Hi, more and more of the machine builders we supply want a six-axis robot arm they can run from their own cabinet, and nobody sells them a decent one without a controller. I'd like us to make it: 20 kg payload, and 1,803 mm reach from the base's vertical axis to the wrist centre. Their grippers put the load's centre up to 150 mm ahead of the tool flange and 50 mm off its axis. The base should turn at least 150° each way, at 150°/s or more. If a drive runs away at full speed there, the robot itself has to catch it, and the damage has to be repairable on the spot.

It stands on a 500 mm square plinth with four M16 floor studs, and tools go on an ISO 9409-1-50-4-M6 flange. Supply is 400 V three-phase through the customer's six servo drives, and every lead has to plug in at the base. Cells are dusty and get splashed, so IP64, at 0 to 40 °C. Keep it under 220 kg, because it goes in with a small stacker. Cables and anything else that wears should be changeable with the robot still bolted down.

We'd build about 120 a year. I want materials and bought parts under €18,000 an arm, motors included. Remember who we are: a general machine shop with two fitters. We can't cut gears, and I won't pay for hard tooling that needs thousands of parts to earn its money back.

---

## What 20 kg at full stretch asks

The links give the reach: 200 mm from the swivel to the shoulder, 715 to the elbow, then 120 up and 880 along to the wrist centre. That is 200 + 715 + 888 = 1,803 mm. The flange lies 107 mm further on, and the load's centre 150 beyond it.

- Load at the shoulder: 200 N × 1.86 m = 372 Nm.
- Links beyond the shoulder, an estimated 104 kg centred 0.76 m out: 104 × 9.81 × 0.76 = 775 Nm.

The shoulder therefore holds about 1,150 Nm before it accelerates anything, and two thirds of that is the arm itself. The links must be light.

## Where the motors go

| Question | Taken | Rejected, and why |
|---|---|---|
| Swivel | hollow reducer, motor beside it on a toothed belt | A motor in line blocks the 65 mm bore, and 13 leads would have to go round the joint |
| Shoulder | arm on one side, carried by the reducer's own bearings | A fork needs a second bearing and a second bored cheek, which the €18,000 aim speaks against |
| Elbow | motor in line at the joint | A motor at the shoulder saves 7 kg × 9.81 × 0.715 m = 49 Nm, 4% of the shoulder's rating, and adds a linkage |
| Wrist | two flat motors in the forearm, belts to the wrist | A motor in line with the bend, 100 mm long, would stick out beside a wrist 203 mm wide |
| Links | hollow aluminium sand castings | A forearm from solid starts as 205 × 195 × 480 mm, 52 kg of stock, and most of it becomes chips |

The roll motor hangs under the elbow housing's tube and drives through a bevel pair, which leaves the roll axis hollow for the wrist's cables.

## Six drives

| Axis | Held load, Nm | Reducer rated, Nm | Motor × ratios, before losses | Motor speed / limit, rpm |
|---|---|---|---|---|
| 1 swivel | none | 822 | 8 × 1.5 × 89 = 1,068 | 3,671 / 4,500 |
| 2 shoulder | 1,150 | 1,283 | 13.5 × 119 = 1,607 | 3,372 / 3,500 |
| 3 elbow | about 450 | 600 | 6.4 × 119 = 762 | 3,768 / 5,000 |
| 4 roll | 54 | 225 | 3.3 × 1.5 × 59 = 292 | 5,310 / 6,000 |
| 5 bend | 54 | 70 | 1.27 × 1.2 × 80 = 122 | 5,760 / 6,000 |
| 6 flange | 10 | 50 | 1.27 × 1.2 × 41 = 62 | 4,510 / 6,000 |

With a fifth lost in the gearing, the shoulder motor still gives 1,285 Nm. All six reducers are sealed catalogue units with main bearings, and the bevel gears are stock items with ground teeth, since we can't cut gears.

The swivel's bearings also carry the tilt. Held at full reach it is 1,150 + 1,220 N × 0.2 m = about 1,400 Nm, against a rating of 2,850. The shoulder's peak of 3,062 Nm would exceed that, so the controller's ramps must limit the shoulder to 2,400 Nm at full reach.

## Joining steel reducers to cast links

The base is a ribbed drum, with a deck 36 mm thick where the swivel reducer's output is screwed on. Steel rings 4 mm thick lie under the output screws of axes 1 to 3, because a bare screw head would crush the casting. The foot is 386 mm across, with its studs on a 346 mm circle. Tipped forward by 2,850 Nm, a rear stud pulls under 5 kN.

The shoulder and elbow motors each drive their reducer through a keyed sleeve and six rubber bushes, which take up an offset between the two axes. The upper arm's elbow face stands 50 mm further out than its shoulder face, so the elbow housing turns beside it.

## Gears and belts in a slim wrist

The roll's pinion shaft runs in a cartridge that slides up into the elbow housing. A shim between its flange and the housing sets the mesh. The flange's drive passes through the bend's hollow trunnion and turns a mitre pair. Bending the wrist therefore turns the flange a little, and the controller must correct for it.

The wrist motors hang from an aluminium plate in the forearm's roof, which takes their heat to the walls. At the bend's rated torque they should run some 50 K over the room, an estimate still to be tested.

## Catching a runaway swivel

A steel dog under the turning reducer case meets a sliding block in the base at 172° each way. The drive's peak gives 1,962 / 0.14 m = 14 kN. The block leans on a mild steel tube, 20 × 1.5 mm, which yields at 87 mm² × 235 MPa = 20 kN, so an ordinary touch does no harm. In a runaway the tube folds at an estimated 22 kN over 45 mm, which takes 990 J; the block's friction adds some 200. The arm brings about 1,000 J at full reach and speed. A drive that still pushed at its peak would add 14 kN × 45 mm = 630 J, which is too much, so the cabinet's stop circuit must cut its torque. Only the tube is then renewed, under a cover plate held by three screws. But the robot itself has to catch a drive that still pushes, and such a drive can reach the motor's limit, where the arm brings 1,000 × (4,500 / 3,671)² = 1,503 J. No arm may ship until a stronger tube folds at (1.2 × (1,503 + 630) − 200) J / 45 mm = 52 kN in a crush test, and its trough and all else that carries it are sized for that.

## Leads that twist with the joints

Twelve ready-made leads start at sockets on the base's rear panel. They lie in an open loop in the base and rise through the swivel reducer inside an acetal tube. Their free 0.65 m takes 170°, or 262° a metre; the cable is rated for 360. The wrist's four cables have 0.5 m for the roll's 180°, which uses all 360 and leaves no margin. Before release they need more free length, a cable rated for more, or less roll: 160° would take 320. From turret to elbow the leads of axes 3 to 6 run in two conduits through the hollow upper arm.

## Pieces, materials and processes

| Pieces | Material | Process and what it asks |
|---|---|---|
| Base, turret, upper arm, elbow housing, forearm, fork | A356, ordered in T6 | sand cast round cores, then milled: 1.5° draft, raised pads |
| Covers, caps, panel | 5052-H32 | laser cut, painted |
| Motor slide, adapters, cartridge, wrist body, nose | 6061-T6 | milled or turned, anodised |
| Wrist pulleys, hangers, motor plate | 6061-T6 | turned or milled |
| Swivel pulleys, sleeves, trunnion, roll plate | C45 | turned; belt grooves milled |
| Pressure rings, stop keeper and rail | C45 | laser cut |
| Gear shafts, roll guard tube | 42CrMo4 | turned; seal tracks hardened and ground |
| Tool flange, stop dog, stop block | 42CrMo4 | turned, laser cut, milled |
| Stop tubes | S235 | sawn from tube |
| Conduit brackets | stainless 304 | laser cut, one bent |
| Flat gaskets | EPDM foam | laser cut |

At 120 a year sand patterns pay and metal moulds don't.

## Building it with two fitters

The base stands on an open trestle. Reducer and turret go on as one unit and are screwed from below. The swivel motor, shoulder drive and upper arm follow. The elbow and the wrist are built on the bench and offered up whole. Leads are drawn in once the links are up, plug first, and split entries close round them.

The swivel belt goes in through a covered window in the turret's deck. The wrist belts go in through the fork's cheeks. The bend belt is pushed onto its motor pulley by finger through a 34 × 30 mm port, which is slow work.

## Check against the brief

- **20 kg, load centre 150 and 50 mm out:** met for the held torques, of which the tightest are the shoulder's 1,150 of 1,283 Nm and the bend's 54 of 70. The tilt on the reducer bearings of axes 2 to 5 is still to be checked with their makers.
- **Reach 1,803 mm:** met.
- **Base rotation:** met, ±170° at 165°/s.
- **Runaway caught:** missed if the drive keeps pushing, and at the motor's limit even with its torque cut: 1,503 J against 990 + 200 = 1,190 J. With its torque cut at 165°/s the margin is about a fifth, friction included, and is to be crash tested. The shoulder's forward end and axes 3 to 6 have no hard stop, only the controller's limits. Before release the shoulder's forward end and the elbow's two need buffered stops, worked out for full speed and peak torque; they may cost some travel. The shoulder's rear buffer, only 16 mm thick, must be checked for the same load and enlarged if it falls short. None of these changes is in the model yet: it still has the 20 × 1.5 mm stop tube, with its present trough and supports, and the 16 mm rear buffer, and it lacks the buffered stops at the shoulder's forward end and the elbow's two.
- **Repair on the spot:** met for the stop's tube, as long as it has stroke left. Once it is folded up, the dog, the block and the cast trough take the blow, so for them this stays open until the stronger tube and its supports are proved.
- **500 mm plinth, M16 studs:** met, 452 mm over the sockets, if the swivel's axis stands at least 9 mm ahead of the plinth's middle. The customer's plugs overhang.
- **Tool flange:** met, with four M6 threads on a 50 mm circle, a 31.5 mm recess and a 6 mm pin hole.
- **400 V, six drives, leads at the base:** met, but for the earth lead, which is bolted to a stud beside the sockets. For safety we'd keep it so: does the buyer agree?
- **IP64, 0 to 40 °C:** to be tested, with the wrist motors' heat.
- **Under 220 kg:** met on the estimate of 198 kg; the first arm must be weighed.
- **Wear parts changed in place:** met for the motors and the reducers of axes 2 to 6, which unbolt above the base, and for belts and leads, though the swivel belt encircles the leads, so they must be freed first. Still to be tried for the swivel reducer, whose output screws point up into it from inside the base. With the leads drawn up, a long ratchet should reach them through the rear panel's window, 180 × 100 mm: the farthest is 234 + 70 = 304 mm in, and the heads are 104 mm up. Of the window's height, 30 to 130, a cast beam behind it leaves 30 to 98 for the ratchet, once the strain relief is off. The arm is then lifted off and the base stays bolted down; if the first base shows that it can't be done, the robot must come off its studs for this job.
- **€18,000:** not costed; reducers, motors, leads and castings must be priced before we pay for patterns. Sand castings, catalogue reducers, stock gears and the one-sided shoulder serve it.

design.py (build123d, millimetres) builds the pieces and their assembly, and ends with product, the parts list, where each made piece names the folder of its shop programs. Its other words: bodies: what moves as one, the first standing still; joins: how the copies of a body hold; joints: a tree, each at 0 in the pose drawn; stops: copies that meet at the end of a range; couples: gears, screws, belts and cables; cables: drawn only; order: each copy with the way it comes from, and how far; show: about six seconds of the product at work; stands: false if it is held, hung or bolted down; mounted: what a wall, door or bench holds; carries: the load of its use; yearly: how many are made in a year; spec: the ratings, loads, sizes and flows of such a product; drives: what moves each axis; tools: tool points with their payload; unit: two parts of one bought reducer or screw. Part 1 of 5:

FILE: design.py
"""Six-axis industrial arm: 20 kg payload, 1803 mm reach."""

import math
from bisect import bisect
from functools import cache
from itertools import accumulate
from typing import NamedTuple

from build123d import *


# ---------------------------------------------------------------- axes and pose
SHOULDER_OUT, SHOULDER_UP = 200, 415
ARM_LENGTH, ELBOW_OFFSET, FOREARM_LENGTH = 715, 120, 880
SWIVEL, LEAN, PITCH, ROLL, BEND = 60, 15.5, 10.5, 18, 16
STUD_IN = 3  # the floor's studs are drawn so far under the base

# Each link has its own frame: x along its cross axis, -y forward, z up.
TURRET = Pos(0, 0, STUD_IN)
BASE = TURRET * Rot(0, 0, -SWIVEL)
ARM = TURRET * Pos(0, -SHOULDER_OUT, SHOULDER_UP) * Rot(-LEAN, 0, 0)
ELBOW = ARM * Pos(0, 0, ARM_LENGTH) * Rot(LEAN - PITCH, 0, 0)
FOREARM = ELBOW * Pos(0, 0, ELBOW_OFFSET) * Rot(0, ROLL, 0)
WRIST = FOREARM * Pos(0, -FOREARM_LENGTH, 0) * Rot(BEND, 0, 0)

# ---------------------------------------------------------------- holes and screws
PITCHES = {3: 0.5, 4: 0.7, 5: 0.8, 6: 1, 8: 1.25, 10: 1.5, 12: 1.75, 16: 2}
TAP_DRILL = {3: 2.5, 4: 3.3, 5: 4.2, 6: 5, 8: 6.8, 10: 8.5, 12: 10.2}
CLEAR = {3: 3.4, 4: 4.5, 5: 5.5, 6: 6.6, 8: 9, 10: 11, 16: 17.5}
HEAD = {3: (5.5, 2.5), 4: (7, 3), 5: (8.5, 4), 6: (10, 5), 8: (13, 6), 10: (16, 8)}  # ISO 4762: head, key
POINT = 0.5 / math.tan(math.radians(70))  # length of a 140 degree drill point, in diameters
LEAD_IN = 0.5
SLIP, WIDE_SLIP = 0.03, 0.08  # a spigot is so much smaller than its bore: one that is bored, and a wide one that is milled
PIN_SLIP, PIN_TRAVEL = 0.02, 0.4  # a dowel's slot is so much wider than the dowel, and so much longer each way
DRAFT = 1.5
SLOPE = math.tan(math.radians(DRAFT))
RING_T, ZERO_PIN = 4, 8  # of the steel rings under the output screws; of the gauge pin that sets axes 1 to 3 to zero
LID_T, FOAM_T, REBATE, LID_CONE = 5, 3, 2, 9.2  # a long cover lands metal on metal, and squeezes a closed-cell foam ring into a rebate by a third


def facing(way, x=0, y=0, z=0):
    """A plane through a point that looks along an axis. Its u is y if it looks along x, and x otherwise."""
    normal = Vector(*[float(way[0] + "1") * (way[1] == name) for name in "XYZ"])
    return Plane((x, y, z), x_dir=(0, 1, 0) if way[1] == "X" else (1, 0, 0), z_dir=normal)


def top(z):
    return facing("+Z", z=z)


def under(z):
    return facing("-Z", z=z)


def ring(count, circle, start=0):
    """Spots on a bolt circle."""
    turns = [math.radians(start + 360 * k / count) for k in range(count)]
    return [(circle / 2 * math.cos(t), circle / 2 * math.sin(t)) for t in turns]


def corners(u, v):
    return [(u, v), (-u, v), (-u, -v), (u, -v)]


class Holes(NamedTuple):
    """Like holes in one face, whose normal points out of the piece."""
    face: Plane
    spots: list
    d: float
    depth: float
    kind: str = "plain"  # plain, tap or ream
    blind: bool = False
    sink: tuple = (0, 0)  # counterbore: diameter, depth
    cone: float = 0  # diameter of a 90 degree countersink

    @property
    def drill(self):
        return TAP_DRILL[self.d] if self.kind == "tap" else round(self.d, 1) - (0.2 if self.d < 13 else 0.25) if self.kind == "ream" else self.d

    @property
    def drilled(self):
        """Depth of the drill's full diameter."""
        return self.depth + self.blind * {"tap": 3 * PITCHES.get(self.d, 0), "ream": 1.5, "plain": 0}[self.kind]

    def from_behind(self):
        """The same through holes, seen from their other end, where they have no counterbore."""
        face = self.face.offset(-self.depth)
        return self._replace(face=Plane(face.origin, face.x_dir, -face.z_dir), spots=[(u, -v) for u, v in self.spots], sink=(0, 0))

    def seats(self):
        """Where the screws' heads bear."""
        return [self.face.location * Pos(u, v, -self.sink[1]) for u, v in self.spots]

    def threads(self):
        return [{"male": False, "d": self.d, "pitch": PITCHES[self.d], "from": [*self.face.from_local_coords((u, v, 0))],
                 "to": [*self.face.from_local_coords((u, v, -self.depth))]} for u, v in self.spots]


def tapped(face, spots, size, depth, blind=True):
    return Holes(face, spots, size, depth, "tap", blind)


def cleared(face, spots, size, depth, sink=(0, 0), cone=0):
    return Holes(face, spots, CLEAR[size], depth, sink=sink, cone=cone)


def reamed(face, spots, d, depth, blind=True):
    return Holes(face, spots, d, depth, "ream", blind)


def drill(*patterns):
    """Cuts hole patterns into the part that is being built."""
    for holes in patterns:
        r, core, (sink, sunk) = holes.d / 2, holes.drill / 2, holes.sink
        mouth = [(sink / 2, 0), (sink / 2, -sunk), (r, -sunk)] if sink else [(holes.cone / 2, 0), (r, r - holes.cone / 2)] if holes.cone else [(r, 0)]
        foot = [(core, -holes.depth), (core, -holes.drilled)] if holes.blind and holes.kind != "plain" else []
        tool = turned([(0, 0), *mouth, (r, -holes.depth), *foot, (0, -holes.drilled - holes.blind * POINT * holes.drill)])
        add([tool.moved(holes.face.location * Pos(u, v)) for u, v in holes.spots], mode=Mode.SUBTRACT)


# ---------------------------------------------------------------- shapes that many pieces share
def belt_centres(length, pitch, teeth, other_teeth):
    """How far apart a toothed belt holds its two pulleys."""
    straight = length - pitch * (teeth + other_teeth) / 2
    return round((straight + math.sqrt(straight ** 2 - 2 * (pitch * (teeth - other_teeth) / math.pi) ** 2)) / 4, 1)


def outline(points, plane=Plane.XY, radius=0):
    """A polygon, with its corners rounded."""
    with BuildSketch(plane) as sketch:
        with BuildLine():
            Polyline(*points, close=True)
        make_face()
        if radius:
            fillet(sketch.vertices(), radius)
    return sketch.sketch.faces()[0]


def oblong(u0, u1, v0, v1, plane=Plane.XY, radius=0):
    return outline([(u0, v0), (u1, v0), (u1, v1), (u0, v1)], plane, radius)


def centred(width, length, radius=0, plane=Plane.XY):
    return oblong(-width / 2, width / 2, -length / 2, length / 2, plane, radius)


def disc(d, plane=Plane.XY):
    return Face(Wire.make_circle(d / 2, plane))


def wrapped(circles, plane=Plane.XY):
    """What a taut string round circles (u, v, r) encloses; they are listed anticlockwise."""
    turns = [math.atan2(b[1] - a[1], b[0] - a[0]) - math.acos((a[2] - b[2]) / math.dist(a[:2], b[:2])) for a, b in zip(circles, circles[1:] + circles[:1])]
    rim = lambda c, t: (c[0] + c[2] * math.cos(t), c[1] + c[2] * math.sin(t))
    with BuildSketch(plane) as sketch:
        with BuildLine():
            for k, circle in enumerate(circles):
                on, off = turns[k - 1], turns[k]
                ThreePointArc(rim(circle, on), rim(circle, on + (off - on) % math.tau / 2), rim(circle, off))
                Line(rim(circle, off), rim(circles[(k + 1) % len(circles)], off))
        make_face()
    return sketch.sketch.faces()[0]


def slots(spots, width, travel, plane, along=(0, 1)):
    """Slots along a direction (u, v)."""
    du, dv = (travel * k for k in along)
    return [wrapped([(u - du, v - dv, width / 2), (u + du, v + dv, width / 2)], plane) for u, v in spots]


def pin_slots(floor, spots, d, along=(1, 0)):
    """Slots for dowels that another dowel or a spigot has placed: they fit across, and leave the distance free."""
    return slots(spots, d + PIN_SLIP, PIN_TRAVEL, floor, along)


def turned(profile, at=Plane.XY, radius=0):
    """The solid of a profile (r, z), revolved about the normal of a plane."""
    with BuildPart() as solid:
        revolve(outline(profile, Plane.XZ), Axis.Z)
        if radius:
            fillet(solid.edges().filter_by(GeomType.CIRCLE), radius)
    return solid.part.solid().moved(at.location)


def steps(*rows):
    """A stepped line (r, z) from rows (diameter, from z, to z)."""
    return [point for d, z0, z1 in rows for point in ((d / 2, z0), (d / 2, z1))]


def rod(at, *rows):
    """A stepped cylinder along the normal of a plane."""
    return turned([(0, rows[0][1]), *steps(*rows), (0, rows[-1][2])], at)


def cone(at, d, tip, height):
    """A round boss that stands on a plane."""
    return turned([(0, 0), (d / 2, 0), (tip / 2, height), (0, height)], at)


def seat(at, *rows):
    """The cutter of a stepped bore: rows (diameter, depth) from the mouth inward, each with its lead-in."""
    profile, top = [(0, 0)], 0
    for d, depth in rows:
        profile += [(d / 2 + LEAD_IN, -top), (d / 2, -top - LEAD_IN), (d / 2, -depth)]
        top = depth
    return turned([*profile, (0, -top)], at)


def prism(face, way, taper=0):
    """A face extruded along a vector."""
    with BuildPart() as solid:
        extrude(face if face.normal_at().dot(Vector(way)) > 0 else -face, Vector(way).length, taper=taper)
    return solid.part.solid()


def drafted(face, up, down):
    """A face on the parting, extruded to both sides of it with draft."""
    with BuildPart() as solid:
        extrude(face, up, taper=DRAFT)
        extrude(-face, down, taper=DRAFT)
    return solid.part.solid()


def gauge_ear(face, spot):
    """A rib on a barrel round a gauge hole, from the reducer's face to the parting x = 0."""
    return prism(wrapped([(0.75 * spot[0], 0.75 * spot[1], 14), (*spot, 10)], face), (-face.origin.X, 0, 0), -DRAFT)


def lofted(*faces):
    with BuildPart() as solid:
        loft(faces, ruled=True)
    return solid.part.solid()


def section(x, y0, y1, z0, z1, above, below):
    """The outline across x of a cast body, parted at z = 0. above, below: how full its halves are (2 an ellipse, 6 nearly square)."""
    y, half, edges = (y0 + y1) / 2, (y1 - y0) / 2, []
    for high, power in ((z1, above), (z0, below)):
        lean = SLOPE * abs(high) * min(power - 2, 1)
        turns = [k * math.pi / 400 for k in range(401)]
        rise = [abs(math.sin(t)) ** (2 / power) if 0 < k < 400 else 0 for k, t in enumerate(turns)]
        fine = [(x, y + (half - lean * r) * math.copysign(abs(math.cos(t)) ** (2 / power), math.cos(t)), high * r) for t, r in zip(turns, rise)]
        run = [0, *accumulate(map(math.dist, fine, fine[1:]))]
        spots = [(bisect(run, s := run[-1] * k / 16) - 1, s) for k in range(1, 16)]
        points = [fine[0], *(Vector(fine[i]) + (Vector(fine[i + 1]) - Vector(fine[i])) * ((s - run[i]) / (run[i + 1] - run[i])) for i, s in spots), fine[-1]]
        ways = [Vector(0, -SLOPE * abs(high), way * high).normalized() * (run[-1] / 16) for way in (1, -1)]
        edges.append(Edge.make_spline(points, ways, parameters=list(range(17)), scale=False))
    return Wire(edges)


def flowing(rows, at, count=20):
    """A smooth body along x of a plane through rows (x, y0, y1, z0, z1, above, below); its sections never overshoot the rows."""
    spans = [b[0] - a[0] for a, b in zip(rows, rows[1:])]
    rates = [[(v - u) / h for u, v in zip(a, b)] for a, b, h in zip(rows, rows[1:], spans)]
    slopes = [rates[0], *([2 * p * q / (p + q) if p * q > 0 else 0 for p, q in zip(a, b)] for a, b in zip(rates, rates[1:])), rates[-1]]
    sections = []
    for i in range(count):
        x = rows[0][0] + i * sum(spans) / (count - 1)
        k = min(bisect([row[0] for row in rows], x), len(spans)) - 1
        t, h = (x - rows[k][0]) / spans[k], spans[k]
        sizes = [(1 + 2 * t) * (1 - t) ** 2 * a + t * (1 - t) ** 2 * h * p + t * t * (3 - 2 * t) * b + t * t * (t - 1) * h * q
                 for a, b, p, q in zip(rows[k], rows[k + 1], slopes[k], slopes[k + 1])]
        sections.append(at * section(*sizes))
    return Solid.make_loft(sections)


FORWARD = Plane((0, 0, 0), x_dir=(0, -1, 0), z_dir=(0, 0, 1))  # rows: forward, x from, x to, z from, z to
UPWARD = Plane((0, 0, 0), x_dir=(0, 0, 1), z_dir=(1, 0, 0))  # rows: height, forward from, forward to, x from, x to


# ================================================================ the cast links
# ---------------------------------------------------------------- base
FOOT_D, FOOT_T, BASE_H, BASE_TOP_D, DRUM_D, BASE_ROOM_D, DECK_T = 386, 18, 160, 256, 268, 252, 40
SKIRT_D, SKIRT_H, RIB_W, RIBS = 368, 66, 32, [22.5 + 45 * k for k in (0, 3, 4, 5, 6, 7)]
BAYS, BAY_R, BAY_BAR = [45 * k for k in (0, 4, 5, 6, 7)], 141, 9
FACET_R, FACET_W = (132.5, 130.5), 64  # a flat panel over each bay, at its foot and at the deck
BOX_W, BOX_END, BOX_H, BOX_WALL, BOX_ROOF = 240, 236, 153, 12, 17
STUD_CIRCLE = 346  # floor: 4 x M16
STUDS = [(side * STUD_CIRCLE / 2 * math.cos(math.radians(a)), STUD_CIRCLE / 2 * math.sin(math.radians(a))) for a in (-45, 36) for side in (1, -1)]
STUD_SEAT = FOOT_T - 2
R1_PILOT, PILOT_ROOT, R1_FOOT, TUBE1_D = 167, 1, 154, 62
# The deck is thinned only in its unloaded middle. The seats under it are raised pads, so their milling leaves no notch
WELL_D, WELL_Z, PAD_H, RING_PAD, EARTH_PAD, EARTH_AT = 112, 136, 5, 184, 42, (-67, 76)
R1_OUT, R1_RING, CEILING = ring(12, 145, 15), (165, 125), under(BASE_H - DECK_T - 2)
# The swivel's stop slides in a trough across the box's roof, under a flush keeper and its rail
STOP_Y, TROUGH_L, TROUGH_W, KEEPER_T, KEEPER_SIZE, KEEPER_FRONT = 143, 199, 30.5, 8, (212, 72), (120, 17)
KEEPER_SEAT, KEEPER_SPOTS = facing("+Z", y=STOP_Y, z=BOX_H - KEEPER_T), [(u, v) for u in (-36, 0, 36) for v in (-25, 25)]
TROUGH_FLOOR = KEEPER_SEAT.offset(-TROUGH_W)
BEAM = [(92, 124), (116, 98), (162, 98), (180, 118), (181, 142), (92, 142)]  # (y, z)
ZERO1 = (88, 104)
RELIEF_SEAT, RELIEF_SIZE, RELIEF_SPOTS = facing("-Z", y=STOP_Y, z=100), (116, 20, 38), [(-51, 0), (51, 0)]  # the strain relief under the beam
FLOOR_SEAT, FLOOR_R, FLOOR_BOX = under(6), 141, (116.5, 230.5)  # the floor cover's recess
FLOOR_SPOTS = [*[spot for spot in ring(6, 267, 30) if spot[1] < 100], (-60, 224), (60, 224)]
PANEL_FACE = facing("+Y", y=BOX_END - 2, z=80)
PANEL_W, PANEL_H, PANEL_T, PANEL_HOLE, PANEL_WALL = 212, 132, 3, (180, 100), 27
PANEL_SPOTS = [(u, v) for u in (-98, 0, 98) for v in (-58, 58)]
BASE_BORES = [(R1_PILOT, BASE_H - R1_FOOT), (TUBE1_D + 3, BASE_H - WELL_Z)]
BASE_HOLES = dict(
    studs=cleared(facing("+Z", z=FOOT_T + 2), STUDS, 16, FOOT_T + 2, sink=(34, FOOT_T + 2 - STUD_SEAT)),
    dowels=reamed(facing("-Z"), ring(2, STUD_CIRCLE), 10, FOOT_T, blind=False),
    jacks=tapped(facing("-Z"), ring(2, STUD_CIRCLE - 30), 6, FOOT_T, blind=False),
    reducer=cleared(CEILING, R1_OUT, 10, R1_FOOT - CEILING.origin.Z),
    keeper=tapped(KEEPER_SEAT, KEEPER_SPOTS, 8, 24),
    corners=Holes(KEEPER_SEAT, corners(TROUGH_L / 2 - 3.5, TROUGH_W / 2 - 3.5), 10, TROUGH_W, blind=True),
    drain=Holes(facing("-X", -BOX_W / 2, STOP_Y, TROUGH_FLOOR.origin.Z), [(11, -3)], 5, 24),
    zero=reamed(top(BOX_H), [ZERO1], ZERO_PIN, 9),
    relief=tapped(RELIEF_SEAT, RELIEF_SPOTS, 5, 8.5),
    floor=tapped(FLOOR_SEAT, [(u, -v) for u, v in FLOOR_SPOTS], 4, 8),
    earth=tapped(CEILING, [(EARTH_AT[0], -EARTH_AT[1])], 8, 15),
    panel=tapped(PANEL_FACE, PANEL_SPOTS, 5, 11))


@cache
def base_body():
    with BuildPart() as body:
        shoulder = BASE_H - 15
        add(turned([(0, 0), (FOOT_D / 2, 0), (FOOT_D / 2 - 0.5, FOOT_T - 3), (FOOT_D / 2 - 3, FOOT_T), (SKIRT_D / 2 - 2, FOOT_T), (DRUM_D / 2 + 5, SKIRT_H - 3),
                    (DRUM_D / 2 + 2, SKIRT_H + 2), (DRUM_D / 2, shoulder), (BASE_TOP_D / 2, BASE_H), (0, BASE_H)]))
        for angle in [*BAYS, 45, 135]:  # a bay between each two ribs, and one for each rear stud
            half = (SKIRT_D + 60) / 2 * math.tan(math.radians(22.5)) - (RIB_W / 2 + BAY_BAR) / math.cos(math.radians(22.5))
            near = half - ((SKIRT_D + 60) / 2 - BAY_R) * math.tan(math.radians(22.5))
            wide = 0 if angle in BAYS else 5
            bay = [outline([(BAY_R - k, -near - k - wide), (SKIRT_D / 2 + 30, -half - k - wide), (SKIRT_D / 2 + 30, half + k + wide), (BAY_R - k, near + k + wide)], Plane.XY.offset(z), 6)
                   for z, k in ((FOOT_T, 0), (SKIRT_H + 4, 1.6))]
            with BuildPart(mode=Mode.PRIVATE) as hollow:
                loft(bay, ruled=True)
                fillet(hollow.faces().sort_by(Axis.Z)[0].edges(), 4)
            add(hollow.part.rotate(Axis.Z, angle), mode=Mode.SUBTRACT)
        facet = outline([(FACET_R[0], SKIRT_H + 4), (BAY_R + 4, SKIRT_H + 4), (BAY_R + 4, BASE_H), (FACET_R[1], BASE_H)], Plane.XZ.offset(-FACET_W / 2))
        add([prism(facet, (0, -FACET_W, 0)).rotate(Axis.Z, angle) for angle in BAYS], mode=Mode.SUBTRACT)
        rib = lofted(oblong(100, SKIRT_D / 2 + 4, -RIB_W / 2, RIB_W / 2, Plane.XY.offset(FOOT_T - 4), 6),
                     oblong(106, BASE_TOP_D / 2 + 2.5, 3 - RIB_W / 2, RIB_W / 2 - 3, Plane.XY.offset(BASE_H - 4), 6))
        add([rib.rotate(Axis.Z, angle) for angle in RIBS])
        with BuildPart() as box:
            add(prism(oblong(-BOX_W / 2 - 2, BOX_W / 2 + 2, 0, BOX_END + 2, radius=12), (0, 0, BOX_H), DRAFT))
            fillet(box.faces().sort_by(Axis.Z)[-1].edges(), 5)
    return body.part


def base_vault(height):
    """The hollow of the drum and of the box, up to a height."""
    with BuildPart() as vault:
        with BuildSketch():
            Circle(BASE_ROOM_D / 2)
            add(oblong(BOX_WALL - BOX_W / 2, BOX_W / 2 - BOX_WALL, 0, BOX_END - 19))
            fillet(vertices().filter_by_position(Axis.Y, 10, BOX_END), 16)
        extrude(amount=height, taper=DRAFT)
        fillet(vault.faces().sort_by(Axis.Z)[-1].edges(), 8)
    return vault.part


@cache
def base_room():
    ceiling = BASE_H - DECK_T
    with BuildPart() as room:
        add(base_vault(BOX_H - BOX_ROOF))
        split(bisect_by=facing("+Y", y=STOP_Y))
        add(base_vault(ceiling))
        add(prism(outline(BEAM, facing("+X", -BOX_W / 2), 6), (BOX_W, 0, 0)), mode=Mode.SUBTRACT)
        add([cone(facing("-Z", *at, ceiling), d, d - 3 * PAD_H, PAD_H) for at, d in (((0, 0), RING_PAD), (EARTH_AT, EARTH_PAD))], mode=Mode.SUBTRACT)
        add(cone(top(ceiling - PAD_H), WELL_D + 6, WELL_D - 6, WELL_Z - ceiling + PAD_H))
    return room.part


def floor_outlines(plane, grow=0):
    """The round part and the square part of the floor cover."""
    (half, end), plane = FLOOR_BOX, top(plane.origin.Z)
    return disc(2 * (FLOOR_R + grow), plane), oblong(-half - grow, half + grow, 40, end + grow, plane, 10)


def ceiling_seats():
    """Of the pressure ring, of the earth lug and of the strain relief."""
    return disc(RING_PAD, CEILING), disc(EARTH_PAD, CEILING.shift_origin((*EARTH_AT, CEILING.origin.Z))), centred(RELIEF_SIZE[0] + 8, RELIEF_SIZE[1] + 8, 10, RELIEF_SEAT)


def keeper_outline(plane, grow=0):
    """Its front corners are cut back, to clear the gauge hole."""
    u, v, (front, back) = KEEPER_SIZE[0] / 2 + grow, KEEPER_SIZE[1] / 2 + grow, KEEPER_FRONT
    return outline([(front / 2 + grow, -v), (u, back - v), (u, v), (-u, v), (-u, back - v), (-front / 2 - grow, -v)], plane, 9 + grow)


def trough_outline():
    return centred(TROUGH_L, TROUGH_W, 6.5, TROUGH_FLOOR)


def make_base():
    with BuildPart() as base:
        add(base_body())
        add(base_room(), mode=Mode.SUBTRACT)
        add(seat(facing("+Z", z=BASE_H), *BASE_BORES), mode=Mode.SUBTRACT)
        fillet(base.edges().filter_by(GeomType.CIRCLE).filter_by_position(Axis.Z, R1_FOOT, R1_FOOT).filter_by(lambda edge: abs(2 * edge.radius - R1_PILOT) < 0.1), PILOT_ROOT)
        extrude(oblong(-BOX_W, BOX_W, -BASE_H, BASE_H, PANEL_FACE), 10, mode=Mode.SUBTRACT)
        extrude(centred(*PANEL_HOLE, 12, PANEL_FACE), -PANEL_WALL, mode=Mode.SUBTRACT)
        add([prism(face, (0, 0, -8)) for face in (*floor_outlines(FLOOR_SEAT, 0.5), *ceiling_seats())], mode=Mode.SUBTRACT)
        extrude([keeper_outline(KEEPER_SEAT, 0.3), trough_outline()], TROUGH_W + 1, mode=Mode.SUBTRACT)
        drill(*BASE_HOLES.values())
    return base.part


# ---------------------------------------------------------------- turret
R1_D, R1_SPIGOT, R1_LOW, R1_TOP = 256, 220, 172, 235
R1_CASE = [(u, v) for u, v in ring(16, 238, 11.25) if v < 110]  # the belt passes over the two rear places
DECK, BELT_ROOM, BELT_ROOM_R, PULLEY_WAY = 283, (241, 274), (66, 46), 96  # the foot is solid but for the belt's room, whose roof lets the belt pass over the wheel
# Through a window in the deck, between the guard tube and the motor, the belt is laid on, seen, and plucked for its tension.
BELT_WINDOW, BELT_COVER, BELT_FOAM, BELT_COVER_SPOTS = (112, 24, 9), (160, 39, 8), 5, corners(71, 10)  # width, length, corners; the foam ring's width
BELT_COVER_SEAT = facing("+Z", y=63, z=DECK)
SWIVEL_PITCH, SWIVEL_BELT, SWIVEL_TEETH = 8, 616, (45, 30)  # wheel, pinion
MOTOR1_Y = belt_centres(SWIVEL_BELT, SWIVEL_PITCH, *SWIVEL_TEETH)
LOBE_R, SLIDE_SIZE, SLIDE_T, SLIDE_TRAVEL = 92, (176, 140, 48), 18, 3  # the motor's slide: width, length, corners
PULL_LUG, PULL_Z = (MOTOR1_Y + SLIDE_SIZE[1] / 2 + 5, MOTOR1_Y + LOBE_R - 4), DECK + SLIDE_T / 2  # its front and its rear
ADAPTER_D, ADAPTER_PILOT, ADAPTER_SPOTS = 176, 138, corners(74, 27)
TUBE1_FLANGE, TUBE1_SPOTS = (84, 5), ring(4, 73, 45)
R2_D, R2_SPIGOT, R2_FACE, R2_REAR = 238, 203, -28, 40
R2_CASE = ring(16, 220, 11.25)
BARREL_END, CUP2_D, ADAPTER2_X = 88, ADAPTER_D + 4, 30
AXIS2 = lambda way, x: facing(way, x, -SHOULDER_OUT, SHOULDER_UP)
TURRET_FOOT = [(R1_TOP, -128, 128, -128, 128, 2, 2), (259, -136, 144, -130, 130, 2, 2), (271, -139, 158, -130, 130, 2, 2), (DECK, -132, 166, -123, 121, 2, 2)]
TURRET_NECK = [(240, 10, 122, -60, 84, 2.6, 2.6), (262, 30, 150, -56, 86, 2.8, 3), (283, 46, 186, -39, 87, 3, 4), (300, 50, 216, -25, 87, 3, 5), (330, 56, 248, -25, 86, 3.4, 5),
               (360, 66, 270, -25, 84, 4, 5), (SHOULDER_UP, 92, 280, -25, 82, 4, 5)]
NECK_HOLLOW, NECK_WEB = [(-88, 277), (-124, 277), (-166, 308), (-96, 354)], 3  # a pocket in the motor side leaves a web and two flanges
TURRET_BARREL = [(R2_FACE, -119, 119, -119, 120, 2, 2), (-18, -121, 122, -121, 125, 2.05, 2), (0, -122, 124, -122, 127, 2.1, 2.05), (40, -114, 118, -117, 126, 2.25, 2.15),
                 (BARREL_END - 11, -103, 111, -108, 124, 2.45, 2.35), (BARREL_END - 5, -101, 109, -106, 122, 2.45, 2.35), (BARREL_END, -97, 105, -102, 118, 2.45, 2.35)]
BUFFER_SPOT, BUFFER_SEAT, BUFFER_D, BUFFER_H = (-82, -40), 277.5, 40, 16  # the shoulder's rear stop; its spot face keeps 6 of wall to the belt's room
ZERO2 = (79, 113)  # (y, z) from axis 2, with the arm upright
CLAMP_PAD = facing("-X", -122, 58, 253)
BRACKET_SPOTS = [(0, -9), (0, 9)]
TURRET_BORES = dict(
    reducer1=(facing("-Z", z=R1_TOP), (R1_SPIGOT, 9)),
    tube=(facing("+Z", z=DECK), (TUBE1_D, DECK - BELT_ROOM[1])),
    pulley=(facing("+Z", y=MOTOR1_Y, z=DECK), (PULLEY_WAY, DECK - BELT_ROOM[1])),
    reducer2=(AXIS2("-X", R2_FACE), (R2_SPIGOT, R2_REAR + 2)),
    adapter2=(AXIS2("+X", ADAPTER2_X), (ADAPTER_PILOT, ADAPTER2_X - R2_FACE - R2_REAR - 2)))
TURRET_HOLES = dict(
    reducer1=tapped(facing("-Z", z=R1_TOP), [(u, -v) for u, v in R1_CASE], 10, 29.5),
    slide=tapped(facing("+Z", y=MOTOR1_Y, z=DECK), ADAPTER_SPOTS, 8, 18),
    pull=cleared(facing("+Y", y=PULL_LUG[1], z=PULL_Z), [(0, 0)], 6, PULL_LUG[1] - PULL_LUG[0]),
    tube=tapped(top(DECK), TUBE1_SPOTS, 5, DECK - BELT_ROOM[1], blind=False),
    cover=tapped(BELT_COVER_SEAT, BELT_COVER_SPOTS, 4, 9),
    earth=tapped(top(DECK), [(-50, 20)], 5, DECK - BELT_ROOM[1], blind=False),
    buffer=Holes(top(DECK + 2), [BUFFER_SPOT], 10, DECK + 2 - BUFFER_SEAT + 16, "tap", blind=True, sink=(BUFFER_D + 6, DECK + 2 - BUFFER_SEAT)),
    zero1=reamed(under(R1_TOP), [(ZERO1[0], -ZERO1[1])], ZERO_PIN, DECK - R1_TOP, blind=False),
    zero2=reamed(AXIS2("-X", R2_FACE), [(ZERO2[0], -ZERO2[1])], ZERO_PIN, 40, blind=False),
    reducer2=tapped(AXIS2("-X", R2_FACE), R2_CASE, 10, 30),
    adapter2=tapped(AXIS2("+X", ADAPTER2_X), ADAPTER_SPOTS, 8, ADAPTER2_X - R2_FACE - R2_REAR - 2, blind=False),
    bracket=tapped(CLAMP_PAD, BRACKET_SPOTS, 6, 11))


def lobe_outline(plane, front, grow=0):
    """The foot's tail, which carries the motor."""
    return wrapped([(0, 0, front + grow), (40, MOTOR1_Y + 25, 52 + grow), (0, MOTOR1_Y, LOBE_R + grow), (-40, MOTOR1_Y + 25, 52 + grow)], plane)


def deck_outline(plane, grow=0):
    """The raised seat of the guard tube, of the belt's cover and of the motor's slide."""
    width, length, corner = BELT_COVER
    u, v, r = SLIDE_SIZE[0] / 2 - SLIDE_SIZE[2], SLIDE_SIZE[1] / 2 - SLIDE_SIZE[2] + SLIDE_TRAVEL, SLIDE_SIZE[2] + grow
    right = [(width / 2 - corner, BELT_COVER_SEAT.origin.Y - length / 2 + corner, corner + 2 + grow), (u, MOTOR1_Y - v, r), (u, MOTOR1_Y + v, r)]
    return wrapped([(0, 0, TUBE1_FLANGE[0] / 2 + 1 + grow), *right, *[(-x, y, r) for x, y, r in right[::-1]]], plane)


def belt_window(plane, grow=0):
    width, length, corner = BELT_WINDOW
    return centred(width + 2 * grow, length + 2 * grow, corner + grow, plane)


def pull_seat():
    """What is milled off behind the lug, for the pull screw's head."""
    return oblong(-30, 30, PULL_LUG[1], PULL_LUG[1] + 30, top(DECK), 10)


@cache
def turret_body():
    with BuildPart() as body:
        add(flowing(TURRET_FOOT, UPWARD, 9))
        add(prism(lobe_outline(top(R1_TOP), 112), (0, 0, DECK - R1_TOP)))
        roof = [(-150, DECK - 1 - 150 * SLOPE), (0, DECK - 1), (150, DECK - 1 - 150 * SLOPE), (150, DECK + 5), (-150, DECK + 5)]
        add(prism(outline(roof, Plane.XZ.offset(300)), (0, 600, 0)), mode=Mode.SUBTRACT)
        add(prism(deck_outline(top(DECK)), (0, 0, -6)))
        add(drafted(oblong(PULL_LUG[0] - 3, PULL_LUG[1] + 2, DECK - 6, DECK + SLIDE_T, Plane.YZ, 2), 12, 12))
        add(flowing(TURRET_NECK, UPWARD, 12))
        add(flowing(TURRET_BARREL, Plane((0, -SHOULDER_OUT, SHOULDER_UP)), 26))
        add(prism(outline(NECK_HOLLOW, Plane.YZ.offset(NECK_WEB), 12), (120, 0, 0), -2 * DRAFT), mode=Mode.SUBTRACT)
        add(gauge_ear(AXIS2("+X", R2_FACE), ZERO2))
        add(prism(oblong(-16, 16, -16, 16, CLAMP_PAD.offset(-40), 7), (-40, 0, 0), DRAFT))
    return body.part


@cache
def turret_rooms():
    """The belt's room, and the bore of the shoulder."""
    with BuildPart() as chamber:
        with BuildSketch(top(BELT_ROOM[0])):
            add(wrapped([(0, 0, BELT_ROOM_R[0]), (0, MOTOR1_Y, BELT_ROOM_R[1])]))
            with Locations((0, MOTOR1_Y)):
                Circle(PULLEY_WAY / 2 + 6)
            fillet(vertices().filter_by_position(Axis.Y, MOTOR1_Y / 2, MOTOR1_Y - 1), 20)
        extrude(amount=BELT_ROOM[1] - BELT_ROOM[0])
        fillet(chamber.faces().sort_by(Axis.Z)[-1].edges(), 5)
    inner = R2_FACE + R2_REAR + 2
    shoulder = rod(AXIS2("+X", 0), (R2_SPIGOT, R2_FACE, inner), (ADAPTER_PILOT, inner, ADAPTER2_X), (CUP2_D, ADAPTER2_X, BARREL_END))
    return chamber.part, shoulder


def make_turret():
    with BuildPart() as turret:
        add(turret_body())
        add(turret_rooms(), mode=Mode.SUBTRACT)
        add([seat(*bore) for bore in TURRET_BORES.values()], mode=Mode.SUBTRACT)
        extrude([deck_outline(top(DECK), 2), pull_seat()], SLIDE_T + 1, mode=Mode.SUBTRACT)
        extrude(belt_window(BELT_COVER_SEAT, BELT_FOAM + 0.3), -REBATE, mode=Mode.SUBTRACT)
        extrude(belt_window(BELT_COVER_SEAT), BELT_ROOM[1] - 5 - DECK, mode=Mode.SUBTRACT)
        drill(*TURRET_HOLES.values())
    return turret.part


# ---------------------------------------------------------------- upper arm
ARM_PARTING, ARM_R, ARM_BEVEL, ARM_BEVEL_X = -142, (113, 91), 28, (-143, -191)
ARM_BACK = [(-78, -130), (-88, 60), (-128, 470), (-134, 830)]  # its side view (x, z): the back, and the crown with its two slopes
ARM_CROWN = [(-197, 830), (-261, 595), (-240, 168), (-153, -130)]
ARM_FLANK, ARM_BACK_T, ARM_CROWN_T = 9, (20, 20, 10, 17), (17, 15, 13, 13)  # the walls, at each point of the side view
ARM_WINDOWS = [[(0, 0, 81), (0, 92, 45)], [(0, 634, 43), (0, ARM_LENGTH, 65)]]
FLUTE_Z, FLUTE_DEPTH = (25, 700), 11
HUB_FACE, HUB_D, HUB_FLOOR, HUB_PILOT = (-76, -126), (172, 136), (-106, -148), (90, 65)
HUB_RING, HUB_RING_X, HUB_RIBS, RIB_T = (76, 55), (-136, -186), [(30, 150, 210, 330), (0, 180, 235, 305)], 8
PRESSURE_RINGS, RING_SEATS = [(144, 104), (102, 68)], [floor + 2 for floor in HUB_FLOOR]
STOP_LUG, STOP_ANGLE = (-64, 70, 145, 198), 96  # the lug (x, from y, z, z) lands flat on the buffer when the arm leans so far back
ZERO3 = (60, -104)  # (y, z) from axis 3, with the forearm square to the arm
HOLDER_SEAT, HOLDER_WALL, HOLDER_SIZE, HOLDER_SPOTS = facing("-X", -122, -36, 216), 20, (50, 30, 78), [(-16, 0), (16, 0)]  # the conduits' holder stands on a pad inside the back
R2_OUT, R3_OUT = ring(18, 124), ring(18, 85)
ARM_HUBS = [lambda way, x: facing(way, x), lambda way, x: facing(way, x, z=ARM_LENGTH)]
CROWN_TILT = math.degrees(math.atan2(ARM_CROWN[2][0] - ARM_CROWN[1][0], ARM_CROWN[1][1] - ARM_CROWN[2][1]))
CROWN = facing("-X", ARM_CROWN[2][0], 0, ARM_CROWN[2][1]).rotated((0, -CROWN_TILT, 0))
ARM_HOLES = dict(
    shoulder=cleared(ARM_HUBS[0]("-X", RING_SEATS[0]), R2_OUT, 10, HUB_FACE[0] - RING_SEATS[0]),
    elbow=cleared(ARM_HUBS[1]("-X", RING_SEATS[1]), R3_OUT, 8, HUB_FACE[1] - RING_SEATS[1]),
    earth=tapped(ARM_HUBS[0]("-X", RING_SEATS[0]), [(0, 0)], 5, 10),
    holder=cleared(facing("+X", *HOLDER_SEAT.offset(-HOLDER_WALL).origin), HOLDER_SPOTS, 5, HOLDER_WALL, sink=(9.5, 8)),
    zero2=reamed(ARM_HUBS[0]("+X", -90), [ZERO2], ZERO_PIN, 14),
    zero3=reamed(ARM_HUBS[1]("+X", -128), [ZERO3], ZERO_PIN, 10),
    mounts=tapped(CROWN, [(u, -v) for u in (-18, 18) for v in (38, 351)], 6, ARM_CROWN_T[1] + 1, blind=False),
    dowels=reamed(CROWN, [(u, -v) for u in (-18, 18) for v in (22, 367)], 5, 4))


def arm_plan(x, radii):
    return wrapped([(0, 0, radii[0]), (0, ARM_LENGTH, radii[1])], facing("+X", x))


def arm_form(inside=False):
    """The arm's faceted form, or the room in it."""
    bevel, inset = math.tan(math.radians(ARM_BEVEL)), inside * ARM_FLANK
    with BuildPart() as form:
        add(drafted(arm_plan(ARM_PARTING, [r - inset for r in ARM_R]), 75, 125))
        start = ARM_PARTING + 75
        radii = [r + (start - x) * bevel - inset / math.cos(math.radians(ARM_BEVEL)) for r, x in zip(ARM_R, ARM_BEVEL_X)]
        add(prism(arm_plan(start, radii), (-196, 0, 0), ARM_BEVEL), mode=Mode.INTERSECT)
        side = [(x - inside * t, z) for (x, z), t in zip(ARM_BACK, ARM_BACK_T)] + [(x + inside * t, z) for (x, z), t in zip(ARM_CROWN, ARM_CROWN_T)]
        add(prism(outline(side, Plane.XZ.offset(-150), 10 if inside else 20), (0, -300, 0)), mode=Mode.INTERSECT)
    return form.part


def arm_flank(z):
    return ARM_R[0] + (ARM_R[1] - ARM_R[0]) * z / ARM_LENGTH


def arm_flute(side, grow=0):
    """The long lens that waists each flank."""
    z0, z1 = FLUTE_Z
    level = lambda z: ARM_BEVEL_X[0] + (ARM_BEVEL_X[1] - ARM_BEVEL_X[0]) * z / ARM_LENGTH + 1 + grow
    path = [(level(z), side * (arm_flank(z) - 1 - deep - grow), z) for z, deep in ((z0 - 30, -2.5), ((z0 + z1) / 2, FLUTE_DEPTH), (z1 + 30, -2.5))]
    cut = [(0, 0), (30, side * 24), (-60, side * 24), (-60, -side * 2)]
    with BuildPart() as flute:
        loft([outline([(x + u, y + v) for u, v in cut], Plane.XY.offset(z), 5) for x, y, z in path])
    return flute.part


@cache
def arm_body():
    with BuildPart() as body:
        add(arm_form())
        for side, radius in ((1, 8), (-1, 7)):  # the rim of the back, then of the crown
            flat = [face for face in body.faces() if face.normal_at().X * side > 0.9]
            fillet([edge for edge in body.edges() if sum(edge.is_same(e) for face in flat for e in face.edges()) == 1], radius)
        add([arm_flute(side) for side in (1, -1)], mode=Mode.SUBTRACT)
        for hub, face, d in zip(ARM_HUBS, HUB_FACE, HUB_D):
            add(turned([(0, 0), (d / 2, 0), (d / 2 + 3, -16), (0, -16)], hub("+X", face)))
        x, y, z0, z1 = STOP_LUG
        land = lambda z: (SHOULDER_UP - BUFFER_SEAT - BUFFER_H + z * math.cos(math.radians(STOP_ANGLE))) / math.sin(math.radians(STOP_ANGLE))
        add(prism(outline([(y, z0), (land(z0), z0), (land(z1), z1), (y, z1)], facing("+X", x - 48), 5), (48, 0, 0), DRAFT))
    return body.part


def arm_windows():
    return [prism(wrapped(window, facing("+X", x - 6)), (-272 - x, 0, 0), DRAFT) for window, x in zip(ARM_WINDOWS, HUB_RING_X)]


@cache
def arm_room():
    with BuildPart() as room:
        add(arm_form(inside=True))
        add([arm_flute(side, ARM_FLANK) for side in (1, -1)], mode=Mode.SUBTRACT)
        for hub, face, floor, r, top in zip(ARM_HUBS, HUB_FACE, HUB_FLOOR, HUB_RING, HUB_RING_X):
            add(turned([(0, 0), (r + 12, 0), (r + 9, floor - face), (r + 5, top - face), (r, top - face), (r - 3, floor - face), (0, floor - face)], hub("+X", face)), mode=Mode.SUBTRACT)
        for hub, face, r, top, angles in zip(ARM_HUBS, HUB_FACE, HUB_RING, HUB_RING_X, HUB_RIBS):  # each rib runs up the flank in a gusset
            edge = [(face - 2, r + 2), (top + 1, r + 2), (top + 1, r + 22), (top - 6, r + 32), (top - 44, r + 50), (top - 44, 150), (face - 2, 150)]
            rib = prism(outline(edge, Plane.XY.offset(-RIB_T / 2)), (0, 0, RIB_T))
            add([rib.rotate(Axis.X, angle).moved(Pos(hub("+X", 0).origin)) for angle in angles], mode=Mode.SUBTRACT)
        add(prism(centred(HOLDER_SIZE[0] + 4, HOLDER_SIZE[1] + 4, 5, HOLDER_SEAT), (8, 0, 0), -20), mode=Mode.SUBTRACT)
        add(arm_windows())
    return room.part


def make_upper_arm():
    with BuildPart() as arm:
        add(arm_body())
        add(arm_room(), mode=Mode.SUBTRACT)
        add([seat(hub("+X", face), (pilot, 5)) for hub, face, pilot in zip(ARM_HUBS, HUB_FACE, HUB_PILOT)], mode=Mode.SUBTRACT)
        add([rod(hub("-X", x), (outside + 1, 0, 8)) for hub, x, (outside, _) in zip(ARM_HUBS, RING_SEATS, PRESSURE_RINGS)], mode=Mode.SUBTRACT)
        drill(*ARM_HOLES.values())
    return arm.part


# ---------------------------------------------------------------- elbow housing
R3_D, R3_SPIGOT, R3_FACE, R3_REAR = 190, 160, -88, 42
R3_CASE = ring(16, 175, 11.25)
ELBOW_END, CUP3_D, ADAPTER3_X, ADAPTER3_PILOT = 46, 152, -26, 104
ADAPTER3_SPOTS = ring(4, 126)
TUBE_R, TUBE_FRONT, TUBE_REAR = 77, -266, 100
AXIS4 = lambda way, y: facing(way, y=y, z=ELBOW_OFFSET)
R4_D, R4_SPIGOT, R4_FACE, R4_REAR = 140, 116, -228, 23
R4_CASE = ring(12, 128, 15)
BULKHEAD, TUBE4_D, BEVEL_ROOM_D = (-135, -123), 28, R4_SPIGOT - 6
SEAL4 = (TUBE4_D, 40, 7)
MOTOR4_Y, NECK_FACE, NECK_RELIEF, CARTRIDGE_D, MOTOR4_CIRCLE = -172, -16, 104, 60, 100
CLAMP_OFFSET, CLAMP_UP, PLUG_SUNK = 14.5, 43, 8  # a plugged hole leads to the coupling's upper screw; the bore is relieved past it, to spare the O-ring
ELBOW_NECK = [(NECK_FACE, 125, 219, -47, 47, 6, 6), (6, 126, 217, -45, 45, 5, 5), (34, 130, 211, -39, 39, 2.6, 2.6), (62, 132, 210, -37, 37, 2.3, 2.3)]
WEB = [(-272, 120), (-52, -101), (10, -101), (10, 120)]
WEB_POCKET = [(18, 107), (-192, 107), (-84, 2)]
WEB_ROOM = [(-121, 100), (-121, -8), (-70, -59), (-20, 100)]
TOP_PADS, TOP_PAD_Z = (-122, -250), 199
TUBE_LUG = [(0, (-256, -204, 33, 96), 20), (-58, (-238, -212, 37, 57), 8)]  # it fades into the tube's underside: x, (y, y, z, z), corners
ZERO_SLOT, ZERO_FLOOR = 6, 74.5  # a gauge key lies in this slot of the front pad and in the forearm's when axis 4 is at zero
INLET_TILT, INLET_D = 42, 56
INLET = facing("+Z", y=52, z=158).rotated((-INLET_TILT, 0, 0))
INLET_SPOTS = [(0, -38), (0, 38)]
ELBOW_PAD = Plane(INLET.from_local_coords((-76, -18, -20)), x_dir=INLET.y_dir, z_dir=(-1, 0, 0))
ELBOW_BORES = dict(
    reducer3=(facing("-X", R3_FACE), (R3_SPIGOT, R3_REAR + 2)),
    adapter3=(facing("+X", ADAPTER3_X), (ADAPTER3_PILOT, ADAPTER3_X - R3_FACE - R3_REAR - 2)),
    reducer4=(AXIS4("-Y", TUBE_FRONT), (R4_D + 3, R4_FACE - TUBE_FRONT), (R4_SPIGOT, R4_FACE - TUBE_FRONT + R4_REAR + 1)),
    seal=(AXIS4("-Y", BULKHEAD[0]), (SEAL4[1], SEAL4[2]), (TUBE4_D + 4, BULKHEAD[1] - BULKHEAD[0])),
    cartridge=(facing("-Z", y=MOTOR4_Y, z=NECK_FACE), (CARTRIDGE_D + 2, CLAMP_UP + 9), (CARTRIDGE_D, 94)))
ELBOW_HOLES = dict(
    reducer3=tapped(facing("-X", R3_FACE), R3_CASE, 8, 25),
    adapter3=tapped(facing("+X", ADAPTER3_X), ADAPTER3_SPOTS, 6, ADAPTER3_X - R3_FACE - R3_REAR - 2, blind=False),
    reducer4=tapped(AXIS4("-Y", R4_FACE), R4_CASE, 5, 17),
    motor4=tapped(facing("-Z", y=MOTOR4_Y, z=NECK_FACE), ring(4, MOTOR4_CIRCLE, 45), 6, 15),
    grease=tapped(facing("+X", TUBE_R, MOTOR4_Y, ELBOW_OFFSET), [(-16, 0), (16, 0)], 10, TUBE_R - BEVEL_ROOM_D / 2 + 0.5, blind=False),  # in and out
    coupling=Holes(facing("+X", ELBOW_END, MOTOR4_Y - CLAMP_OFFSET, NECK_FACE + CLAMP_UP), [(0, 0)], 10, ELBOW_END - 20, "tap", sink=(14, PLUG_SUNK)),
    mounts=tapped(facing("+Z", z=TOP_PAD_Z), [(x, TOP_PADS[0]) for x in (-31, 31)], 8, 12),
    zero=reamed(facing("-X", R3_FACE), [(ZERO3[0], -ZERO3[1])], ZERO_PIN, 26, blind=False),
    zero_way=Holes(facing("+X", 1), [ZERO3], ZERO_PIN + 2, -R3_FACE - 23, blind=True),
    inlet=tapped(INLET, INLET_SPOTS, 5, 10),
    bracket=tapped(ELBOW_PAD, [(v, u) for u, v in BRACKET_SPOTS], 6, 11))


def web_pocket(grow=0):
    """The three-cornered dish in the near side."""
    with BuildPart() as dish:
        with BuildSketch(Plane.YZ.offset(-20)):
            add(outline(WEB_POCKET, radius=5))
            if grow:
                offset(amount=grow)
        extrude(amount=-70, taper=-DRAFT)
        split(bisect_by=Plane((-71, 0, 107), x_dir=(0, 1, 0), z_dir=(-3, 0, -1)).offset(-grow))
    return dish.part


def zero_slot(y0, y1, z):
    return oblong(-ZERO_SLOT / 2, ZERO_SLOT / 2, y0, y1, top(z), ZERO_SLOT / 2 - 0.4)


def elbow_zero_slot():
    return zero_slot(TUBE_FRONT - 8, TOP_PADS[1] + 8, ELBOW_OFFSET + ZERO_FLOOR)


def elbow_neck():
    return flowing(ELBOW_NECK, UPWARD, 7)


@cache
def elbow_body():
    with BuildPart() as body:
        with BuildPart() as tube:
            add(turned([(0, TUBE_FRONT), (TUBE_R, TUBE_FRONT), (TUBE_R, 20), (TUBE_R - 14, TUBE_REAR), (0, TUBE_REAR)], AXIS4("+Y", 0)))
            fillet(tube.edges().filter_by(GeomType.CIRCLE).sort_by(Axis.Y)[-1], 30)
            split(bisect_by=INLET, keep=Keep.BOTTOM)
        with BuildPart() as web:
            add(drafted(outline(WEB, Plane.YZ, 26), ELBOW_END - 2, 73))
            fillet([edge for face in web.faces().filter_by(Axis.X) for edge in face.edges()], 20)
        add(web_pocket(), mode=Mode.SUBTRACT)
        with BuildPart() as barrel:
            add(turned([(0, R3_FACE), (R3_D / 2 + 3, R3_FACE), (R3_D / 2 + 15, 0), (R3_D / 2 + 11, ELBOW_END), (0, ELBOW_END)], Plane.YZ))
            fillet(barrel.edges().filter_by(GeomType.CIRCLE).sort_by(Axis.X)[-1], 12)
        add(gauge_ear(facing("+X", R3_FACE), ZERO3))
        add(elbow_neck())
        for y in TOP_PADS:
            add(drafted(oblong(y - 12, y + 12, 170, TOP_PAD_Z + 3, Plane.YZ, 5), 43, 43))
        add(lofted(*[oblong(*sizes, Plane.YZ.offset(x), radius) for x, sizes, radius in TUBE_LUG]))
        add(prism(oblong(-25, 25, -14, 14, ELBOW_PAD.offset(-40), 7), (-40, 0, 0), DRAFT))
    return body.part

@cache
def elbow_rooms():
    """The bore of the elbow, and the tube with the bevel chamber."""
    inner = R3_FACE + R3_REAR + 2
    bore = rod(Plane.YZ, (R3_SPIGOT, R3_FACE, inner), (ADAPTER3_PILOT, inner, ADAPTER3_X), (CUP3_D, ADAPTER3_X, TUBE_R))
    with BuildPart() as room:
        add(turned([(0, BULKHEAD[1]), (62, BULKHEAD[1]), (62, 10), (50, 84), (0, 84)], AXIS4("+Y", 0), 6))
        split(bisect_by=INLET.offset(-14), keep=Keep.BOTTOM)
        with BuildPart():
            add(prism(outline(WEB_ROOM, Plane.YZ.offset(-58), 6), (90, 0, 0)))
            add(web_pocket(9), mode=Mode.SUBTRACT)
        add(rod(Plane.YZ, (R3_SPIGOT + 24, -90, 90)), mode=Mode.SUBTRACT)
        add(rod(INLET, (INLET_D, -30, 0)))
    return bore, room.part, rod(AXIS4("+Y", 0), (BEVEL_ROOM_D, TUBE_FRONT, BULKHEAD[0]))


def make_elbow_housing():
    with BuildPart() as elbow:
        add(elbow_body())
        add(elbow_rooms(), mode=Mode.SUBTRACT)
        add([seat(*bore) for bore in ELBOW_BORES.values()], mode=Mode.SUBTRACT)
        extrude(oblong(-60, 60, TOP_PADS[1] - 15, TOP_PADS[0] + 15, Plane.XY.offset(TOP_PAD_Z)), 5, mode=Mode.SUBTRACT)
        extrude(centred(NECK_RELIEF, NECK_RELIEF, 10, ELBOW_BORES["cartridge"][0]), 30, mode=Mode.SUBTRACT)
        extrude(elbow_zero_slot(), 8, mode=Mode.SUBTRACT)
        drill(*ELBOW_HOLES.values())
    return elbow.part


# ---------------------------------------------------------------- forearm
NECK_Y, FORK_Y, NECK_PILOT = -268, -746, 100
FOREARM_ROWS = [(-NECK_Y, -77, 77, -77, 77, 2, 2), (320, -77, 77, -76, 77, 2, 2), (365, -82, 81, -76, 81, 2.2, 2.1), (420, -98, 89, -75, 93, 3.3, 2.5),
                (490, -106, 92, -69, 98, 4.1, 3), (540, -110, 92, -63.5, 97, 4.2, 3.3), (600, -110, 92, -58, 96, 4.3, 3.6),
                (670, -106, 92, -55, 101, 4.7, 3.8), (715, -104, 93, -53, 111, 5.6, 3.8), (-FORK_Y, -104, 93, -53, 114, 6, 3.8)]
FOREARM_ROOM = [(-NECK_Y - 1, -47, 47, -47, 47, 2, 2), (350, -48, 48, -48, 48, 2, 2), (420, -70, 66, -62, 80, 2.6, 2.4), (490, -99, 85, -60, 90, 3.9, 3), (540, -104, 85, -55.5, 89.5, 4.1, 3.3),
                (600, -104, 85, -50, 89, 4.3, 3.6), (670, -98.5, 85, -47, 93, 4.7, 3.8), (-FORK_Y + 1, -98.5, 85, -44, 102, 5.5, 3.8)]
NECK_POCKETS, NECK_CIRCLE, NECK_POCKET = [18 + 36 * k for k in range(10)], 128, (-291, -354, 18, 57.5)  # from, to, width, floor
NECK_SPOTS = ring(10, NECK_CIRCLE, 18)
FORK_SPOTS, FORK_DOWELS, FORK_SEAT = [(-82, 66), (70, 66), (-74, -36), (64, -36)], [(-50, 99), (40, 99)], -724  # (x, z)
FORK_PIN_DEPTH = 10
FORK_SLOT = pin_slots(facing("-Y", y=FORK_Y + FORK_PIN_DEPTH), FORK_DOWELS[1:], 6)[0]
SIDE_POCKETS = {-1: [(FORK_SEAT, -668, 53, 91, -75), (FORK_SEAT, -700, -48, -24, -66), (-416, -380, 8, 42, -80), (-416, -384, -42, -12, -72)],
                1: [(FORK_SEAT, -668, 53, 91, 62), (FORK_SEAT, -700, -48, -24, 56), (-416, -380, 8, 42, 75), (-416, -384, -42, -12, 68)]}  # y, y, z, z, floor
POCKET_WALL = 5.5  # between the lower screw pockets and the room
SCOOPS, SCOOP_Z, SCOOP_R = {-1: -92, 1: 82}, -57, 38
COVER_TILT, COVER_W, COVER_L, COVER_BOSS = 7.5, 100, 184, 14
COVER_SEAT = facing("-Z", y=-512, z=-66).rotated((-COVER_TILT, 0, 0))
COVER_SPOTS = corners(COVER_W / 2 - 7, COVER_L / 2 - 7)
COVER_RIM, COVER_FOAM, FOAM_CORNER = 3, 7, 24  # the foam ring passes inside the screws
GRIP_V, GRIP_BOSS, GRIP_SPOTS = -72, 18, [(-24, 0), (24, 0)]  # the wrist cables' clamp stands behind the window
# The belts' lengths put both motors' plugs over the belly's window, the bend's pulley behind the near oval plate, and the flange's behind a hatch.
BELT_PITCH, PULLEY_TEETH, BELTS, MOTOR_X, MOTOR_Z = 5, (24, 20), {-1: 720, 1: 900}, {-1: -54.5, 1: 40.5}, 23  # HTD 5M: at the wrist, at the motor
CENTRES = {side: belt_centres(length, BELT_PITCH, *PULLEY_TEETH) for side, length in BELTS.items()}
MOTOR_Y = {side: math.sqrt(centres ** 2 - MOTOR_Z ** 2) - FOREARM_LENGTH for side, centres in CENTRES.items()}
ROOF_SEAT = facing("+Z", (MOTOR_X[-1] + MOTOR_X[1]) / 2, round((MOTOR_Y[-1] + MOTOR_Y[1]) / 2), 94)  # of the motor plate
ROOF_BOSS, KEEL_W, KEEL_L, ROOF_SPOTS = 12, 48, 160, [(u, v) for u in (-33, 33) for v in (-62, 0, 62)]
HANGER_BAY = (-46, 53, -520, -437, 81)  # room for the rear hanger: x, x, y, y, top
# The near flank swells at the oval, so that its wall keeps 11 from the bend motor's disc: the belt, 9 wide, passes upright
OVAL_L, OVAL_W, OVAL_BOSS, OVAL_PORT, OVAL_SPOTS = 76, 38, 7, (34, 30, 8), [(-22.5, 0), (22.5, 0)]
OVAL_SEATS = {-1: facing("-X", -108, -576, 6), 1: facing("+X", 90, -576, 6)}
HATCH_D, HATCH_PORT, HATCH_SPOTS, HATCH_SEAT = 76, 56, ring(4, 66, 45), facing("+X", 88, round(MOTOR_Y[1]), MOTOR_Z)
FOREARM_HOLES = dict(
    neck=cleared(facing("+Y", y=NECK_Y), NECK_SPOTS, 6, NECK_Y - NECK_POCKET[0]),
    fork=cleared(facing("-Y", y=FORK_Y), FORK_SPOTS, 8, FORK_SEAT - FORK_Y),
    dowel=reamed(facing("-Y", y=FORK_Y), FORK_DOWELS[:1], 6, FORK_PIN_DEPTH),
    cover=tapped(COVER_SEAT, COVER_SPOTS, 4, 9),
    grip=cleared(COVER_SEAT, [(u, v + GRIP_V) for u, v in GRIP_SPOTS], 4, GRIP_BOSS, sink=(8, 4.5)),
    roof=tapped(ROOF_SEAT, ROOF_SPOTS, 5, ROOF_BOSS, blind=False),
    near=tapped(OVAL_SEATS[-1], OVAL_SPOTS, 4, OVAL_BOSS, blind=False),
    far=tapped(OVAL_SEATS[1], OVAL_SPOTS, 4, OVAL_BOSS, blind=False),
    hatch=tapped(HATCH_SEAT, HATCH_SPOTS, 4, 13, blind=False))


def neck_pocket(angle):
    """The plane of a screw pocket's floor; its v runs rearward."""
    out = Vector(math.cos(math.radians(angle)), 0, math.sin(math.radians(angle)))
    return Plane(out * NECK_POCKET[3], x_dir=Vector(0, 1, 0).cross(out), z_dir=out)


def neck_pocket_outline(plane):
    rear, front, width, _ = NECK_POCKET
    return wrapped([(width / 2 - 3.5, rear - 3.5, 3.5), (3.5 - width / 2, rear - 3.5, 3.5), (0, front + width / 2, width / 2)], plane)


def side_pocket_outline(y0, y1, z0, z1, floor):
    """Square at the front, where a screw's head may bear, and round at the rear."""
    r = (z1 - z0) / 2
    return wrapped([(y0 + 5.5, z1 - 5.5, 5.5), (y0 + 5.5, z0 + 5.5, 5.5), (y1 - r, z0 + r, r)], facing("+X", floor))


def oval(plane, grow=0):
    return centred(OVAL_L + 2 * grow, OVAL_W + 2 * grow, 12 + grow, plane)
